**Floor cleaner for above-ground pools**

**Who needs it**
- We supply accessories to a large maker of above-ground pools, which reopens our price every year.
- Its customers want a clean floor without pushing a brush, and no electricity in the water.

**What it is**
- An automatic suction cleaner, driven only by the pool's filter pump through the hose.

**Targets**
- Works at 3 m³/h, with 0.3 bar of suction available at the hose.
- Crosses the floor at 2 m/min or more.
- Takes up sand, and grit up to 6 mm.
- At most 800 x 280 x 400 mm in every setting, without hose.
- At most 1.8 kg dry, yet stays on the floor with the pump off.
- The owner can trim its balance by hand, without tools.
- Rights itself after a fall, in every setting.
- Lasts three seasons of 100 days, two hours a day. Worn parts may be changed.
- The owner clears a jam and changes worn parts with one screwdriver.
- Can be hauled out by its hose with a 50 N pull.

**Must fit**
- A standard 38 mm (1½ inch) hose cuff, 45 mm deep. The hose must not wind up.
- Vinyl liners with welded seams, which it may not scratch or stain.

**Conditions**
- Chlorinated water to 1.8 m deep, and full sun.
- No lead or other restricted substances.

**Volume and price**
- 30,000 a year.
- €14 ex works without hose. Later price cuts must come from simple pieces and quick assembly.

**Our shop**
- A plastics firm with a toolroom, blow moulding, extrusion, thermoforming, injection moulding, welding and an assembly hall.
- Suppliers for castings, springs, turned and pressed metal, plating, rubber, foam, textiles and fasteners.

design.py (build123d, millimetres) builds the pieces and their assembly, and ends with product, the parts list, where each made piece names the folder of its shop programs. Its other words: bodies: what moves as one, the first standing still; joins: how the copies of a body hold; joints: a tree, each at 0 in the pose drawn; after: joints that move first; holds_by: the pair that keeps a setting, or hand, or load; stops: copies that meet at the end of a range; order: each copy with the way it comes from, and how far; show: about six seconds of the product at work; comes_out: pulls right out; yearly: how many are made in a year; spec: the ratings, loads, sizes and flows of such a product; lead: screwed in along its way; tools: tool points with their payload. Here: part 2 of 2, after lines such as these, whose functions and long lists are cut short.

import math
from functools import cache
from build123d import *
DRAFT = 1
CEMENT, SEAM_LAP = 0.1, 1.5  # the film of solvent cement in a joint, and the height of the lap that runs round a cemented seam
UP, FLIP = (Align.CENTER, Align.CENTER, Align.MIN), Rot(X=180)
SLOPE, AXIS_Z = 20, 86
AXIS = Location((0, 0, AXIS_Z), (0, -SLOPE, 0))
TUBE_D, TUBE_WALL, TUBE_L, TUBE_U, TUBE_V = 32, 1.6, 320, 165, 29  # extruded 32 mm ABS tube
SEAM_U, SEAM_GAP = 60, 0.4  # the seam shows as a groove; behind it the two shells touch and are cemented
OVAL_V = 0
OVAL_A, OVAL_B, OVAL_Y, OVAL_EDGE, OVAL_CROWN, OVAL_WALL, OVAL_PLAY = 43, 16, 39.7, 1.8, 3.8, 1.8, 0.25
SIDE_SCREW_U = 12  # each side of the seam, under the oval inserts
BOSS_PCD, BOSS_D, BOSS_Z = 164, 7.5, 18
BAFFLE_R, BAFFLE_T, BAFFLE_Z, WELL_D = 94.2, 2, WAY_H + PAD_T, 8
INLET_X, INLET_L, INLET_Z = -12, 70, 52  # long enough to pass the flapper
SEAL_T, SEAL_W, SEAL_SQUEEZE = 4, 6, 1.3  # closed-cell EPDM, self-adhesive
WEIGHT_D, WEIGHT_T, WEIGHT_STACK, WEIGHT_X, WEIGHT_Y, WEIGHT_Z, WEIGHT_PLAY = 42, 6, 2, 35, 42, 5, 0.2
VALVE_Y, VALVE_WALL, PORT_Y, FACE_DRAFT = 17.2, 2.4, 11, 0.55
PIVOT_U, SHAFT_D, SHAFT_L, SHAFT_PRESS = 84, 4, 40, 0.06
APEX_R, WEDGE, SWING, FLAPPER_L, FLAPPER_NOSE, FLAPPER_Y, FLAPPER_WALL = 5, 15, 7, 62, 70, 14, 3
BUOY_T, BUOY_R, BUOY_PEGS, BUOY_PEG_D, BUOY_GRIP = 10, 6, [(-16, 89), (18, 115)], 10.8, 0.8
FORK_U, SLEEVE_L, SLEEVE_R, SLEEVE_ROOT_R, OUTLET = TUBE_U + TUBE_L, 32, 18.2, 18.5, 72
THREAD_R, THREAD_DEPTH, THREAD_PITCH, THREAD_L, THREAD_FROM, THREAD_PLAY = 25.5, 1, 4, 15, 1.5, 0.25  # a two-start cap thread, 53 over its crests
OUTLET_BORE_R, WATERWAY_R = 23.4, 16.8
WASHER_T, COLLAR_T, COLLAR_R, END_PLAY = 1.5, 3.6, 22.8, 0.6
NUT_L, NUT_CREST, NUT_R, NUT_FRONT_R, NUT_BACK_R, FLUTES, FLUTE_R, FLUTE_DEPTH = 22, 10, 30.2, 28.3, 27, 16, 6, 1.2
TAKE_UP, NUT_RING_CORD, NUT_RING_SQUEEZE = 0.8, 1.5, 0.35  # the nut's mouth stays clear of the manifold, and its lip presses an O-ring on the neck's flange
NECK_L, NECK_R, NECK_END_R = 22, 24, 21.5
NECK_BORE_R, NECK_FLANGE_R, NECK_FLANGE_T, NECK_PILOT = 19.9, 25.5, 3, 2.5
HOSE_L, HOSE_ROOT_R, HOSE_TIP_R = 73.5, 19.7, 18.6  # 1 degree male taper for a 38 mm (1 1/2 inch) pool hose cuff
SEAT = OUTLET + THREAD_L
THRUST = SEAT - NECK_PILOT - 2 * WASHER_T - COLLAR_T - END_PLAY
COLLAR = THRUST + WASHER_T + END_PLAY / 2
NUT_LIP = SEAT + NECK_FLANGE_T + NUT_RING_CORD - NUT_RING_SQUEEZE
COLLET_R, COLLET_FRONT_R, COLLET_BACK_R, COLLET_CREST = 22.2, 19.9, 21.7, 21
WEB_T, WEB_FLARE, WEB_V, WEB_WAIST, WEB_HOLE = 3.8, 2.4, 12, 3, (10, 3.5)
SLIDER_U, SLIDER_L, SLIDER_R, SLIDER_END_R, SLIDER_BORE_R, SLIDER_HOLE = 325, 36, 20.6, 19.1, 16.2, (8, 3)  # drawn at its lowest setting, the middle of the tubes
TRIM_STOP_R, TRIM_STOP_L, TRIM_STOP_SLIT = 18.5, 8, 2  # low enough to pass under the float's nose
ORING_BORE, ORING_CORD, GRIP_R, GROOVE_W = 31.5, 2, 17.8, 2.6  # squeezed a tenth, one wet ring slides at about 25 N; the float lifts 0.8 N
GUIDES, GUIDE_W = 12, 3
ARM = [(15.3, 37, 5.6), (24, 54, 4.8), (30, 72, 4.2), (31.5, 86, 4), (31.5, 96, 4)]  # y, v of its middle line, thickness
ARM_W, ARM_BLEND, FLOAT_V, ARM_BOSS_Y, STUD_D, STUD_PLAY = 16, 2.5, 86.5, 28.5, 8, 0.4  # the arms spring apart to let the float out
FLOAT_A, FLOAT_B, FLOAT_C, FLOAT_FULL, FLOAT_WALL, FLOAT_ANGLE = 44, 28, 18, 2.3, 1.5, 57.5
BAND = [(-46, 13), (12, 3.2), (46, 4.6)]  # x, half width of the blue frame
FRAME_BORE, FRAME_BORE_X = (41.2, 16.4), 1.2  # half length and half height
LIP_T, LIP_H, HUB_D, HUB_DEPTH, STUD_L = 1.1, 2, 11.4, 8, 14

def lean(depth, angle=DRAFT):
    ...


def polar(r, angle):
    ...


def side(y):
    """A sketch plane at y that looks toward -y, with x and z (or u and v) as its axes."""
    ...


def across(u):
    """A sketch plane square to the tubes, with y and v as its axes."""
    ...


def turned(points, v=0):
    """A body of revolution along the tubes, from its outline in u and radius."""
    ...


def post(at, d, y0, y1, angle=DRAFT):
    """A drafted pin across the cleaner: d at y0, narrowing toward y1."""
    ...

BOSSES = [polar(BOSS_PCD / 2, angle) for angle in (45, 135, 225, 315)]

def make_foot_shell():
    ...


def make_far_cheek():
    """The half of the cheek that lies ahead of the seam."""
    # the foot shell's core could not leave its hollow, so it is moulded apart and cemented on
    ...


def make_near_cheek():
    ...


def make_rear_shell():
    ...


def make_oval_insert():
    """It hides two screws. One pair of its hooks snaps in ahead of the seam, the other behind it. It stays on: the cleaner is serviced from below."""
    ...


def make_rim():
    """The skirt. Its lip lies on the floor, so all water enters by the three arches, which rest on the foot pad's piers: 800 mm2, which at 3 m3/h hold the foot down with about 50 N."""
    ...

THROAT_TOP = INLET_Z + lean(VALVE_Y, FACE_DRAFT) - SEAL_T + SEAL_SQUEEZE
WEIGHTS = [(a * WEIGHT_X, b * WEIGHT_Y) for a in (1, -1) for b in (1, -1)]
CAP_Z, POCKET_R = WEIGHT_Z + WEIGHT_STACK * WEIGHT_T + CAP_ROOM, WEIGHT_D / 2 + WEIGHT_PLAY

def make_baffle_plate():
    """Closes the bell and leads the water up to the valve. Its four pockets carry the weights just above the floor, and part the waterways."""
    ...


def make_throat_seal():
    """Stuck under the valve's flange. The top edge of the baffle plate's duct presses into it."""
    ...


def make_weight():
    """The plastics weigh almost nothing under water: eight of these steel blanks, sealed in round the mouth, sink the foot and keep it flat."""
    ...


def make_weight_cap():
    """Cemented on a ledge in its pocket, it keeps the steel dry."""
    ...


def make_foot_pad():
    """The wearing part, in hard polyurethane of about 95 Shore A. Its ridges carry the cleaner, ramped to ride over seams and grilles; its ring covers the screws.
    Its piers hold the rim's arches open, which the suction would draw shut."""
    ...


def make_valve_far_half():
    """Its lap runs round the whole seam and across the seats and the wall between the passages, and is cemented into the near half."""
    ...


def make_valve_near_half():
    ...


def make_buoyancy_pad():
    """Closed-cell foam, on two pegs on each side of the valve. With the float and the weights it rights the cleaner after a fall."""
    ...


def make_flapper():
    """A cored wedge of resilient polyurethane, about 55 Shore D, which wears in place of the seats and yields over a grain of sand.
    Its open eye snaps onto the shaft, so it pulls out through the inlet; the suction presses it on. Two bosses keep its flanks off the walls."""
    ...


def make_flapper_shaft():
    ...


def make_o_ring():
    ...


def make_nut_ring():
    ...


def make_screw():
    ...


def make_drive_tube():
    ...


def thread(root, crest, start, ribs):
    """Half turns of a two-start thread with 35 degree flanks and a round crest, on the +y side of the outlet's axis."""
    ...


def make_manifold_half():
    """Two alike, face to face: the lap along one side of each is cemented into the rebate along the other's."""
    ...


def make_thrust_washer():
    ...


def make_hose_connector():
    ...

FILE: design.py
def make_swivel_neck():
    """The connector's bearing. Its pilot enters the manifold and its flange seats there, so the nut can't pinch the connector."""
    pilot = OUTLET_BORE_R - 0.1
    with BuildPart() as neck:
        with BuildSketch() as outline:
            Polygon((-NECK_PILOT, NECK_BORE_R + 0.5), (-NECK_PILOT, pilot - 0.4), (0.5 - NECK_PILOT, pilot - 0.05), (0, pilot), (0, NECK_FLANGE_R),
                    (NECK_FLANGE_T, NECK_FLANGE_R - 0.1), (NECK_FLANGE_T, NECK_R), (NUT_L - THREAD_L + 2, NECK_R - 0.2),
                    (NECK_L, NECK_END_R), (NECK_L, NECK_BORE_R - 0.25), (0.5 - NECK_PILOT, NECK_BORE_R), align=None)
            fillet(outline.vertices().group_by(Axis.X)[-1].sort_by(Axis.Y)[-1], 0.8)
        revolve(axis=Axis.X)
    return neck.part


def make_swivel_nut():
    """The squeezed O-ring under its lip keeps about 150 N on the thread as the plastics creep, and its friction locks the nut."""
    deep, bore = NUT_LIP - OUTLET - TAKE_UP, THREAD_R + THREAD_DEPTH + 0.1
    ribs = thread(bore + 0.35, THREAD_R + THREAD_PLAY, THREAD_FROM + THREAD_PITCH / 2 + THREAD_PLAY / 2 - TAKE_UP, 2)  # drawn tight against the far flanks
    with BuildPart() as nut:
        with BuildSketch():
            with BuildLine():
                front = Spline((0, NUT_FRONT_R), (NUT_CREST, NUT_R), tangents=((1, 0.36), (1, 0.015)))
                back = Spline(front @ 1, (NUT_L, NUT_BACK_R), tangents=((1, -0.015), (1, -0.5)))
                Polyline(back @ 1, (NUT_L, NECK_R + 0.15), (deep, NECK_R + 0.25), (deep, bore), (0, bore + lean(deep, 0.6)), front @ 0)
            make_face()
        revolve(axis=Axis.X)
        flute = turned([(0, 0), (0, FLUTE_R + 0.3), (NUT_CREST, FLUTE_R), (NUT_L, FLUTE_R + 0.3), (NUT_L, 0)], NUT_R + FLUTE_R - FLUTE_DEPTH)
        with Locations([Rot(X=360 * (k + 0.5) / FLUTES) for k in range(FLUTES)]):
            add(flute, mode=Mode.SUBTRACT)
        with Locations(Location(), Rot(X=180)):
            add(ribs)
    return nut.part


# ---------------------------------------------------------------- clamps and float

def web(start, middle, end, hole):
    """The waisted web between two rings, with its oval window."""
    with BuildPart() as body:
        for u in (start, middle, end):
            half = WEB_T / 2 - lean(abs(u - middle))
            with BuildSketch(across(u)):
                with BuildLine():
                    far, near = (ThreePointArc((s * (half + WEB_FLARE), -WEB_V), (s * half, 0), (s * (half + WEB_FLARE), WEB_V)) for s in (1, -1))
                    Line(far @ 0, near @ 0)
                    Line(far @ 1, near @ 1)
                make_face()
        loft(ruled=True)
        with BuildSketch(side(0)), Locations((start, 0), (end, 0)):
            Ellipse(WEB_WAIST, WEB_V - 2.5)
        extrude(amount=10, both=True, mode=Mode.SUBTRACT)
        add(window((start + end) / 2, hole), mode=Mode.SUBTRACT)
    return body.part


def window(u, hole):
    with BuildPart() as body:
        for y in (-8, 0, 8):
            with BuildSketch(side(y)), Locations((u, 0)):
                Ellipse(hole[0] + lean(abs(y), 5), hole[1] + lean(abs(y), 5))
        loft(ruled=True)
    return body.part


def make_upper_clamp():
    """A double ring that hoops the manifold's two halves round the tubes."""
    with BuildPart() as clamp:
        add(web(0.5, COLLET_CREST, SLEEVE_L - 0.5, WEB_HOLE))
        for v in (TUBE_V, -TUBE_V):
            with BuildSketch(Plane.XY.offset(v)):
                with BuildLine():
                    front = Spline((0, COLLET_FRONT_R), (COLLET_CREST, COLLET_R), tangents=((1, 0.21), (1, 0.015)))
                    back = Spline(front @ 1, (SLEEVE_L, COLLET_BACK_R), tangents=((1, -0.015), (1, -0.08)))
                    Polyline(back @ 1, (SLEEVE_L, 0), (0, 0), front @ 0)
                make_face()
            revolve(axis=Axis((0, 0, v), (1, 0, 0)))
            add(turned([(0, 0), (0, SLEEVE_R + CEMENT), (SLEEVE_L - 0.5, SLEEVE_ROOT_R + CEMENT), (SLEEVE_L, SLEEVE_ROOT_R + 0.5), (SLEEVE_L, 0)], v), mode=Mode.SUBTRACT)
    return clamp.part


def float_arm():
    with BuildPart() as arm:
        for u in (-ARM_W / 2 - 1, 0, ARM_W / 2 + 1):
            with BuildSketch(across(u)):
                with BuildLine():
                    outer, inner = (Spline(*[(y + s * (thick / 2 - lean(abs(u), 1.5)), v) for y, v, thick in ARM]) for s in (1, -1))
                    Line(outer @ 0, inner @ 0)
                    Line(outer @ 1, inner @ 1)
                make_face()
        loft(ruled=True)
        with BuildSketch(side(0)):
            with BuildLine():
                tip = ThreePointArc((ARM_W / 2, FLOAT_V), (0, FLOAT_V + ARM_W / 2), (-ARM_W / 2, FLOAT_V))
                Polyline(tip @ 1, (-ARM_W / 2 - 0.5, TUBE_V), (ARM_W / 2 + 0.5, TUBE_V), tip @ 0)
            make_face()
        extrude(amount=-40, mode=Mode.INTERSECT)
        add(post((0, FLOAT_V), ARM_W - 1, ARM[-1][0], ARM_BOSS_Y + 0.5))
        add(post((0, FLOAT_V), ARM_W - 1.1, ARM_BOSS_Y + 0.5, ARM_BOSS_Y, 82))  # a low cone for the float to turn against
        add(float_eye(), mode=Mode.SUBTRACT)
    return arm.part


def float_eye():
    return post((0, FLOAT_V), STUD_D + STUD_PLAY + 0.15, ARM_BOSS_Y + 6, ARM_BOSS_Y, 0.7)


def make_trim_stop():
    """Sawn from extruded tube, and slit so that it closes on the drive tube that it is cemented to.
    It keeps the float clamp in the upper half of the tubes, so that the float can right the cleaner."""
    with BuildPart() as ring:
        with BuildSketch(Plane.YZ):
            Circle(TRIM_STOP_R)
            Circle(TUBE_D / 2 + CEMENT / 3, mode=Mode.SUBTRACT)
            with Locations((0, -TUBE_D / 2)):
                Rectangle(TRIM_STOP_SLIT, 8, mode=Mode.SUBTRACT)
        extrude(amount=TRIM_STOP_L)
    return ring.part


def make_float_clamp():
    """Slides along the tubes to trim the cleaner, on guide ribs that run out to both ends.
    In the upper bore their two staggered rows form the walls of a groove, whose O-ring grips the tube and keeps the setting."""
    end, half = SLIDER_L / 2, GROOVE_W / 2
    mouth = GRIP_R + lean(end)
    with BuildPart() as rib:
        for u, lead in ((half, 0), (end - 0.6, 0), (end, 0.6)):
            r = SLIDER_BORE_R + lean(u - half, FACE_DRAFT) + lead
            with BuildSketch(across(u)), Locations((0, r)):
                Rectangle(GUIDE_W - 2 * lean(u - half), mouth + 0.5 - r, align=(Align.CENTER, Align.MIN))
        loft(ruled=True)
    with BuildPart() as bore:
        add(turned([(-end, 0), (-end, mouth), (0, GRIP_R), (end, mouth), (end, 0)]))
        with Locations([Rot(X=180 * k / GUIDES) * Rot(Z=180 * (k % 2)) for k in range(2 * GUIDES)]):
            add(rib.part, mode=Mode.SUBTRACT)
    with BuildPart() as clamp:
        for v in (TUBE_V, -TUBE_V):
            with BuildSketch(Plane.XY.offset(v)):
                with BuildLine():
                    barrel = ThreePointArc((-end, SLIDER_END_R), (0, SLIDER_R), (end, SLIDER_END_R))
                    Polyline(barrel @ 1, (end, 0), (-end, 0), barrel @ 0)
                make_face()
            revolve(axis=Axis((0, 0, v), (1, 0, 0)))
        add(float_arm())
        fillet(clamp.edges(Select.NEW), ARM_BLEND)
        split(bisect_by=side(0), keep=Keep.BOTTOM)
        mirror(about=Plane.XZ)
        add(web(0.5 - end, 0, end - 0.5, SLIDER_HOLE))
        add([Pos(Z=v) * bore.part for v in (TUBE_V, -TUBE_V)], mode=Mode.SUBTRACT)
    return clamp.part


@cache
def egg(inset):
    """The float's body: long in x, wide in y, flat in z."""
    with BuildPart() as body:
        for k in range(-8, 9):
            across_by = math.sin(math.radians(k * 9.6))
            size = (1 - abs(across_by) ** FLOAT_FULL) ** (1 / FLOAT_FULL)
            with BuildSketch(side(across_by * (FLOAT_B - inset))):
                Ellipse(size * (FLOAT_A - inset), size * (FLOAT_C - inset))
        loft()
    return body.part


def band(less=0):
    """The frame's share of the float: narrow at the tail, wide at the nose."""
    with BuildPart() as body:
        with BuildSketch():
            with BuildLine():
                far, near = (ThreePointArc(*[(x, s * (y - less)) for x, y in BAND]) for s in (1, -1))
                Line(far @ 0, near @ 0)
                Line(far @ 1, near @ 1)
            make_face()
        extrude(amount=40, both=True)
    return body.part


def frame_bore(less, draft):
    with BuildPart() as body:
        for y in (-FLOAT_B, 0, FLOAT_B):
            with BuildSketch(side(y)), Locations((FRAME_BORE_X, 0)):
                Ellipse(*(size - less + lean(abs(y), draft) for size in FRAME_BORE))
        loft(ruled=True)
    return body.part


def make_float_frame():
    with BuildPart() as frame:
        add(egg(0))
        add(band(), mode=Mode.INTERSECT)
        add(frame_bore(0, DRAFT), mode=Mode.SUBTRACT)
    return frame.part


def make_float_shell():
    """Its lip enters the frame all round, and is cemented there airtight."""
    floor = FLOAT_B - HUB_DEPTH
    with BuildPart() as lip:
        add(frame_bore(CEMENT, DRAFT))
        add(egg(FLOAT_WALL / 2), mode=Mode.INTERSECT)
        add(band(LIP_H), mode=Mode.SUBTRACT)
    with BuildPart() as room:
        add(egg(FLOAT_WALL))
        add(frame_bore(CEMENT + LIP_T, -FACE_DRAFT), mode=Mode.INTERSECT)
    with BuildPart() as shell:
        add(egg(0))
        add(band(), mode=Mode.SUBTRACT)
        add(lip.part)
        add(room.part, mode=Mode.SUBTRACT)
        split(bisect_by=side(0), keep=Keep.BOTTOM)
        add(post((0, 0), HUB_D, FLOAT_B, floor - FLOAT_WALL))
        add(post((0, 0), STUD_D + CEMENT, FLOAT_B, floor, 0.6), mode=Mode.SUBTRACT)  # blind, so the float stays tight
    return shell.part


def make_float_stud():
    """Cemented into the float, it turns in the eye of an arm."""
    with BuildPart() as stud:
        Cone(STUD_D / 2 - lean(HUB_DEPTH, 0.6), STUD_D / 2, HUB_DEPTH, align=UP)  # tapered like its hub, for a thin film of cement
        with Locations((0, 0, HUB_DEPTH)):
            Cone(STUD_D / 2, STUD_D / 2 - lean(STUD_L - HUB_DEPTH, 0.6), STUD_L - HUB_DEPTH, align=UP)
        fillet(stud.edges().sort_by(Axis.Z)[-1], 1.5)
        chamfer(stud.edges().sort_by(Axis.Z)[0], 0.4)
        Cone(STUD_D / 2 - 1.8, STUD_D / 2 - 2, STUD_L - 2, align=UP, mode=Mode.SUBTRACT)
    return stud.part


# ---------------------------------------------------------------- assembly

FORK, SLIDER = AXIS * Pos(FORK_U), AXIS * Pos(SLIDER_U)
FLOAT = SLIDER * Location((0, 0, FLOAT_V), (0, -FLOAT_ANGLE, 0))
OUTWARD = {1: Rot(X=-90), -1: Rot(X=90)}

if __name__ == "__main__":
    oval_insert, screw, drive_tube, manifold_half = make_oval_insert(), make_screw(), make_drive_tube(), make_manifold_half()
    weight, weight_cap, buoyancy_pad = make_weight(), make_weight_cap(), make_buoyancy_pad()
    thrust_washer, float_shell, float_stud, trim_stop = make_thrust_washer(), make_float_shell(), make_float_stud(), make_trim_stop()
    assembly = Compound(children=[
        Location() * make_foot_shell(),  # Foot shell-1
        AXIS * make_rear_shell(),  # Rear shell-1
        AXIS * make_near_cheek(),  # Near cheek-1
        AXIS * make_far_cheek(),  # Far cheek-1
        *[AXIS * Pos(SEAM_U, s * OVAL_Y, OVAL_V) * OUTWARD[s] * oval_insert for s in (-1, 1)],  # Oval insert
        Location() * make_rim(),  # Rim-1
        Location() * make_baffle_plate(),  # Baffle plate-1
        Location((INLET_X, 0, THROAT_TOP - SEAL_SQUEEZE)) * make_throat_seal(),  # Throat seal-1
        *[Pos(x, y, WEIGHT_Z + k * WEIGHT_T) * weight for k in range(WEIGHT_STACK) for x, y in WEIGHTS],  # Weight
        *[Pos(x, y, CAP_Z) * weight_cap for x, y in WEIGHTS],  # Weight cap
        Location() * make_foot_pad(),  # Foot pad-1
        AXIS * make_valve_far_half(),  # Valve far half-1
        AXIS * make_valve_near_half(),  # Valve near half-1
        AXIS * Location((PIVOT_U, 0, 0), (0, -SWING, 0)) * make_flapper(),  # Flapper-1
        AXIS * Pos(PIVOT_U, -SHAFT_L / 2) * OUTWARD[1] * make_flapper_shaft(),  # Flapper shaft-1
        *[side(y).location * buoyancy_pad for y in (-VALVE_Y, VALVE_Y + BUOY_T)],  # Buoyancy pad
        *[AXIS * Pos(SEAM_U + way * SIDE_SCREW_U, s * OVAL_Y, OVAL_V) * OUTWARD[s] * screw for way in (1, -1) for s in (-1, 1)],  # Screw
        *[Pos(x, y, BOSS_Z - BAFFLE_T) * FLIP * screw for x, y in BOSSES],  # Screw
        *[AXIS * Pos(TUBE_U, 0, v) * drive_tube for v in (TUBE_V, -TUBE_V)],  # Drive tube
        *[AXIS * Pos(SLIDER_U - SLIDER_L / 2 - TRIM_STOP_L, 0, v) * trim_stop for v in (TUBE_V, -TUBE_V)],  # Trim stop
        *[FORK * turn * manifold_half for turn in (Location(), FLIP)],  # Manifold half
        FORK * Pos(-SLEEVE_L) * make_upper_clamp(),  # Upper clamp-1
        *[FORK * Pos(u) * thrust_washer for u in (THRUST, SEAT - NECK_PILOT - WASHER_T)],  # Thrust washer
        FORK * Pos(COLLAR) * make_hose_connector(),  # Hose connector-1
        FORK * Pos(SEAT) * make_swivel_neck(),  # Swivel neck-1
        FORK * Location(((SEAT + NECK_FLANGE_T + NUT_LIP) / 2, 0, 0), (0, 90, 0)) * make_nut_ring(),  # Nut ring-1
        FORK * Pos(OUTLET + TAKE_UP) * make_swivel_nut(),  # Swivel nut-1
        SLIDER * make_float_clamp(),  # Float clamp-1
        SLIDER * Location((0, 0, TUBE_V), (0, 90, 0)) * make_o_ring(),  # O-ring-1
        FLOAT * make_float_frame(),  # Float frame-1
        *[FLOAT * turn * float_shell for turn in (Location(), FLIP)],  # Float shell
        *[FLOAT * Pos(Y=s * (FLOAT_B - HUB_DEPTH)) * OUTWARD[s] * float_stud for s in (1, -1)],  # Float stud
    ])


def at(u, y=0, v=0):
    return list((AXIS * Pos(u, y, v)).position)


def way(u, v=0):
    return list((Rot(Y=-SLOPE) * Pos(u, 0, v)).position)


def moulded(folder, material, finish, **more):
    return {"folder": folder, "material": material, "finish": finish, **more}


def copies(piece, first, last):
    return [f"{piece}-{k}" for k in range(first, last + 1)]


VALVE = ["Valve far half-1", "Valve near half-1"]
WHITE, BLUE, GREY = "#f2f2f2 plastic", "#1f5fae plastic", "#c9cdd2 plastic"
FAR, NEAR, BELOW = [0, 1, 0], [0, -1, 0], [0, 0, -1]
FLAPPER_WAY = [way(*polar(-20, SWING)), [-44.5, 0, -35], [0, 0, -90]]  # off the shaft, across the chamber, and down the inlet
SLIDE_UP = FORK_U - SLEEVE_L - SLIDER_U - SLIDER_L / 2

product = {
    "name": "Twin-tube suction pool cleaner",
    "yearly": 30000,
    "pieces": {  # the plastics are UV-stabilised grades
        "Foot shell": moulded("foot_shell", "ABS", WHITE),
        "Rear shell": moulded("rear_shell", "ABS", WHITE),
        "Near cheek": moulded("near_cheek", "ABS", WHITE),
        "Far cheek": moulded("far_cheek", "ABS", WHITE),
        "Oval insert": moulded("oval_insert", "PP", "#0a5cae plastic"),
        "Rim": moulded("rim", "TPE", "#0563a6 rubber"),
        "Baffle plate": moulded("baffle_plate", "ABS", WHITE),
        "Throat seal": {"folder": "throat_seal", "material": "foam", "finish": "black rubber"},  # closed-cell EPDM with an adhesive back
        "Weight": {"folder": "weight", "material": "mild steel S235", "finish": "zinc steel"},
        "Weight cap": moulded("weight_cap", "ABS", WHITE),
        "Foot pad": moulded("foot_pad", "TPU", "#0563a6 rubber"),
        "Valve far half": moulded("valve_far_half", "ABS", GREY),
        "Valve near half": moulded("valve_near_half", "ABS", GREY),
        "Buoyancy pad": {"folder": "buoyancy_pad", "material": "foam", "finish": "white rubber"},  # closed-cell polyethylene
        "Flapper": moulded("flapper", "TPU", BLUE),
        "Flapper shaft": {"bought": "ISO2338 4x40", "material": "stainless steel 316", "finish": "stainless steel"},
        "O-ring": {"bought": "ORING 31.5x2", "material": "rubber EPDM"},
        "Nut ring": {"bought": "ORING 48x1.5", "material": "rubber EPDM"},
        "Screw": {"bought": "TAPPING 3.5x13", "material": "stainless steel 316", "finish": "stainless steel"},
        "Drive tube": {"folder": "drive_tube", "material": "ABS", "finish": WHITE},
        "Trim stop": {"folder": "trim_stop", "material": "ABS", "finish": WHITE},
        "Manifold half": moulded("manifold_half", "ABS", WHITE),
        "Upper clamp": moulded("upper_clamp", "ABS", BLUE),
        "Thrust washer": moulded("thrust_washer", "HDPE", WHITE),
        "Hose connector": moulded("hose_connector", "PP", BLUE),
        "Swivel neck": moulded("swivel_neck", "ABS", WHITE),
        "Swivel nut": moulded("swivel_nut", "PP", BLUE),
        "Float clamp": moulded("float_clamp", "PP", BLUE),
        "Float frame": moulded("float_frame", "ABS", "#0a5cae plastic"),
        "Float shell": moulded("float_shell", "ABS", WHITE),
        "Float stud": moulded("float_stud", "ABS", "#0a5cae plastic"),
    },
    "bodies": {
        "cleaner": [],
        "flapper": ["Flapper-1"],
        "float clamp": ["Float clamp-1", "O-ring-1"],
        "float": ["Float frame-1", "Float shell-1", "Float shell-2", "Float stud-1", "Float stud-2"],
        "hose connector": ["Hose connector-1"],
        "nut": ["Swivel nut-1"],
    },
    "joins": [  # glue is solvent cement, ABS to ABS, but for the seal's adhesive back
        ["Valve far half-1", "Valve near half-1", "glue"],
        ["Flapper-1", "Flapper shaft-1", "snap"],  # the eye turns on the shaft once it is on
        *[pair for half in VALVE for pair in (["Flapper shaft-1", half, "press"], [half, "Rear shell-1", "glue"], ["Throat seal-1", half, "glue"])],
        ["Buoyancy pad-1", "Valve near half-1", "press"], ["Buoyancy pad-2", "Valve far half-1", "press"],
        ["Foot shell-1", "Rear shell-1", "glue"], ["Near cheek-1", "Foot shell-1", "glue"], ["Far cheek-1", "Foot shell-1", "glue"],
        ["Oval insert-1", "Near cheek-1", "snap"], ["Oval insert-1", "Rear shell-1", "snap"], ["Oval insert-2", "Far cheek-1", "snap"], ["Oval insert-2", "Rear shell-1", "snap"],
        ["Rim-1", "Foot shell-1", "snap"], ["Foot pad-1", "Baffle plate-1", "snap"], *[[cap, "Baffle plate-1", "glue"] for cap in copies("Weight cap", 1, 4)],
        ["Drive tube-1", "Rear shell-1", "glue"], ["Drive tube-2", "Rear shell-1", "glue"],
        ["Trim stop-1", "Drive tube-1", "glue"], ["Trim stop-2", "Drive tube-2", "glue"],
        ["Manifold half-1", "Manifold half-2", "glue"], ["Upper clamp-1", "Manifold half-1", "glue"], ["Upper clamp-1", "Manifold half-2", "glue"],
        *[[f"Drive tube-{a}", f"Manifold half-{b}", "glue"] for a in (1, 2) for b in (1, 2)],
        *[pair for k in (1, 2) for pair in ([f"Float shell-{k}", "Float frame-1", "glue"], [f"Float stud-{k}", f"Float shell-{k}", "glue"])],
    ],
    "joints": [
        {"name": "flapper", "type": "hinge", "on": "cleaner", "moves": "flapper", "at": at(PIVOT_U), "axis": FAR, "range": [0, 2 * SWING], "holds_by": "load"},
        {"name": "trim", "type": "slide", "on": "cleaner", "moves": "float clamp", "at": at(SLIDER_U), "axis": way(1), "range": [0, SLIDE_UP],
         "after": {"float": FLOAT_ANGLE}, "holds_by": ["O-ring-1", "Drive tube-1"]},
        {"name": "float", "type": "hinge", "on": "float clamp", "moves": "float", "at": at(SLIDER_U, 0, FLOAT_V), "axis": FAR, "range": [0, 2 * FLOAT_ANGLE], "holds_by": "load"},  # it hangs by its heavier nose, and the water turns it
        {"name": "swivel", "type": "hinge", "on": "cleaner", "moves": "hose connector", "at": at(FORK_U + SEAT), "axis": way(1)},
        {"name": "nut", "type": "screw", "on": "cleaner", "moves": "nut", "at": at(FORK_U + OUTLET), "axis": way(1), "pitch": 2 * THREAD_PITCH, "range": [0, 540],
         "comes_out": True, "holds_by": ["Swivel nut-1", "Nut ring-1"]},  # it is undone to rinse grit out of the swivel
    ],
    "stops": [
        {"joint": "flapper", "at": 0, "between": ["Flapper-1", "Valve far half-1"]},
        {"joint": "flapper", "at": 2 * SWING, "between": ["Flapper-1", "Valve far half-1"]},
        {"joint": "trim", "at": SLIDE_UP, "between": ["Float clamp-1", "Upper clamp-1"]},
        {"joint": "trim", "at": 0, "between": ["Float clamp-1", "Trim stop-1"]},
        {"joint": "float", "at": 0, "between": ["Float frame-1", "Float clamp-1"]},
        {"joint": "float", "at": 2 * FLOAT_ANGLE, "between": ["Float frame-1", "Float clamp-1"]},
    ],
    "order": [
        {"put": ["Rear shell-1"]},
        {"group": "valve", "steps": [
            {"put": ["Valve far half-1"]},
            {"put": ["Flapper shaft-1"], "from": NEAR, "travel": 30},
            {"put": ["Valve near half-1"], "from": NEAR, "travel": 30},
        ]},
        {"put": ["@valve"], "from": way(-1), "travel": 70},
        {"put": ["Screw-1"], "from": NEAR, "travel": 20},
        {"put": ["Screw-2"], "from": FAR, "travel": 20},
        {"put": ["Buoyancy pad-1"], "from": NEAR, "travel": 15},
        {"put": ["Buoyancy pad-2"], "from": FAR, "travel": 15},
        {"group": "foot", "steps": [
            {"put": ["Foot shell-1"]},
            {"put": ["Rim-1"], "from": [0, 0, 1], "travel": 165},  # flexed under the three tabs; a worn one comes off over the tubes
            {"put": ["Near cheek-1"], "from": NEAR, "travel": 15},
            {"put": ["Far cheek-1"], "from": FAR, "travel": 15},
        ]},
        {"put": ["@foot"], "from": way(-1), "travel": 200},
        {"put": ["Screw-3"], "from": NEAR, "travel": 20},
        {"put": ["Screw-4"], "from": FAR, "travel": 20},
        {"put": ["Oval insert-1"], "from": NEAR, "travel": 15},
        {"put": ["Oval insert-2"], "from": FAR, "travel": 15},
        # From here to the foot pad, the owner's service in reverse: with four screws out, the flapper pulls out through the inlet
        {"put": ["Throat seal-1"], "from": BELOW, "travel": 60},
        {"put": ["Flapper-1"], "path": FLAPPER_WAY},
        {"group": "baffle", "steps": [
            {"put": ["Baffle plate-1"]},
            *[{"put": copies("Weight", first, first + 3), "from": [0, 0, 1], "travel": 45} for first in (1, 5)],
            {"put": copies("Weight cap", 1, 4), "from": [0, 0, 1], "travel": 35},
        ]},
        {"put": ["@baffle"], "from": BELOW, "travel": 60},
        {"put": copies("Screw", 5, 8), "from": BELOW, "travel": 35},
        {"put": ["Foot pad-1"], "from": BELOW, "travel": 15},
        {"put": ["Drive tube-1", "Drive tube-2"], "from": way(1), "travel": 40},
        {"put": copies("Trim stop", 1, 2), "from": way(1), "travel": 190},  # set to a gauge from the rear shell
        {"group": "slider", "steps": [
            {"put": ["Float clamp-1"]},
            {"put": ["O-ring-1"], "from": way(-1), "travel": 25},
        ]},
        {"put": ["@slider"], "from": way(1), "travel": 190},
        {"group": "manifold", "steps": [
            {"put": ["Manifold half-1"]},
            {"put": ["Manifold half-2"], "from": NEAR, "travel": 15},
            {"put": ["Upper clamp-1"], "from": way(-1), "travel": 40},
        ]},
        {"put": ["@manifold"], "from": way(1), "travel": 40},
        {"put": ["Thrust washer-1"], "from": way(1), "travel": 15},
        {"put": ["Hose connector-1"], "from": way(1), "travel": 15},
        {"put": ["Thrust washer-2"], "from": way(1), "travel": 75},
        {"put": ["Swivel neck-1"], "from": way(1), "travel": 75},
        {"put": ["Nut ring-1"], "from": way(1), "travel": 70},
        {"put": ["Swivel nut-1"], "path": [way(THREAD_L), way(HOSE_L)], "lead": 2 * THREAD_PITCH, "at": at(FORK_U)},
        {"group": "float", "steps": [
            {"put": ["Float frame-1"]},
            {"put": ["Float shell-1"], "from": FAR, "travel": 15},
            {"put": ["Float shell-2"], "from": NEAR, "travel": 15},
        ]},
        {"put": ["@float"], "from": way(0, 1), "travel": 60},
        {"put": ["Float stud-1"], "from": FAR, "travel": 20},
        {"put": ["Float stud-2"], "from": NEAR, "travel": 20},
    ],
    "show": [
        *[{"move": {"flapper": 2 * SWING * (k % 2), "swivel": 30 * k, "float": 7 * k}, "seconds": 0.25} for k in range(1, 13)],
        {"move": {"trim": SLIDE_UP}, "seconds": 1.2},
        *[{"move": {"flapper": 2 * SWING * (k % 2), "swivel": 360 - 60 * k, "float": 84 - 14 * k}, "seconds": 0.25} for k in range(1, 7)],
        {"move": {"trim": 0}, "seconds": 1},
    ],
    "tools": [{"on": "Foot pad-1", "at": [0, 0, 0], "payload_kg": 0}],  # the floor under the mouth; dirt leaves through the hose
    "spec": {
        "grams": 1350,
        "flows": [{"of": "water", "bar": 0.3, "in": [INLET_X, 0, BAFFLE_Z + 2], "out": at(FORK_U + COLLAR + HOSE_L - 4), "open": {"flapper": angle}, "bore": 10} for angle in (0, 2 * SWING)],
    },
}
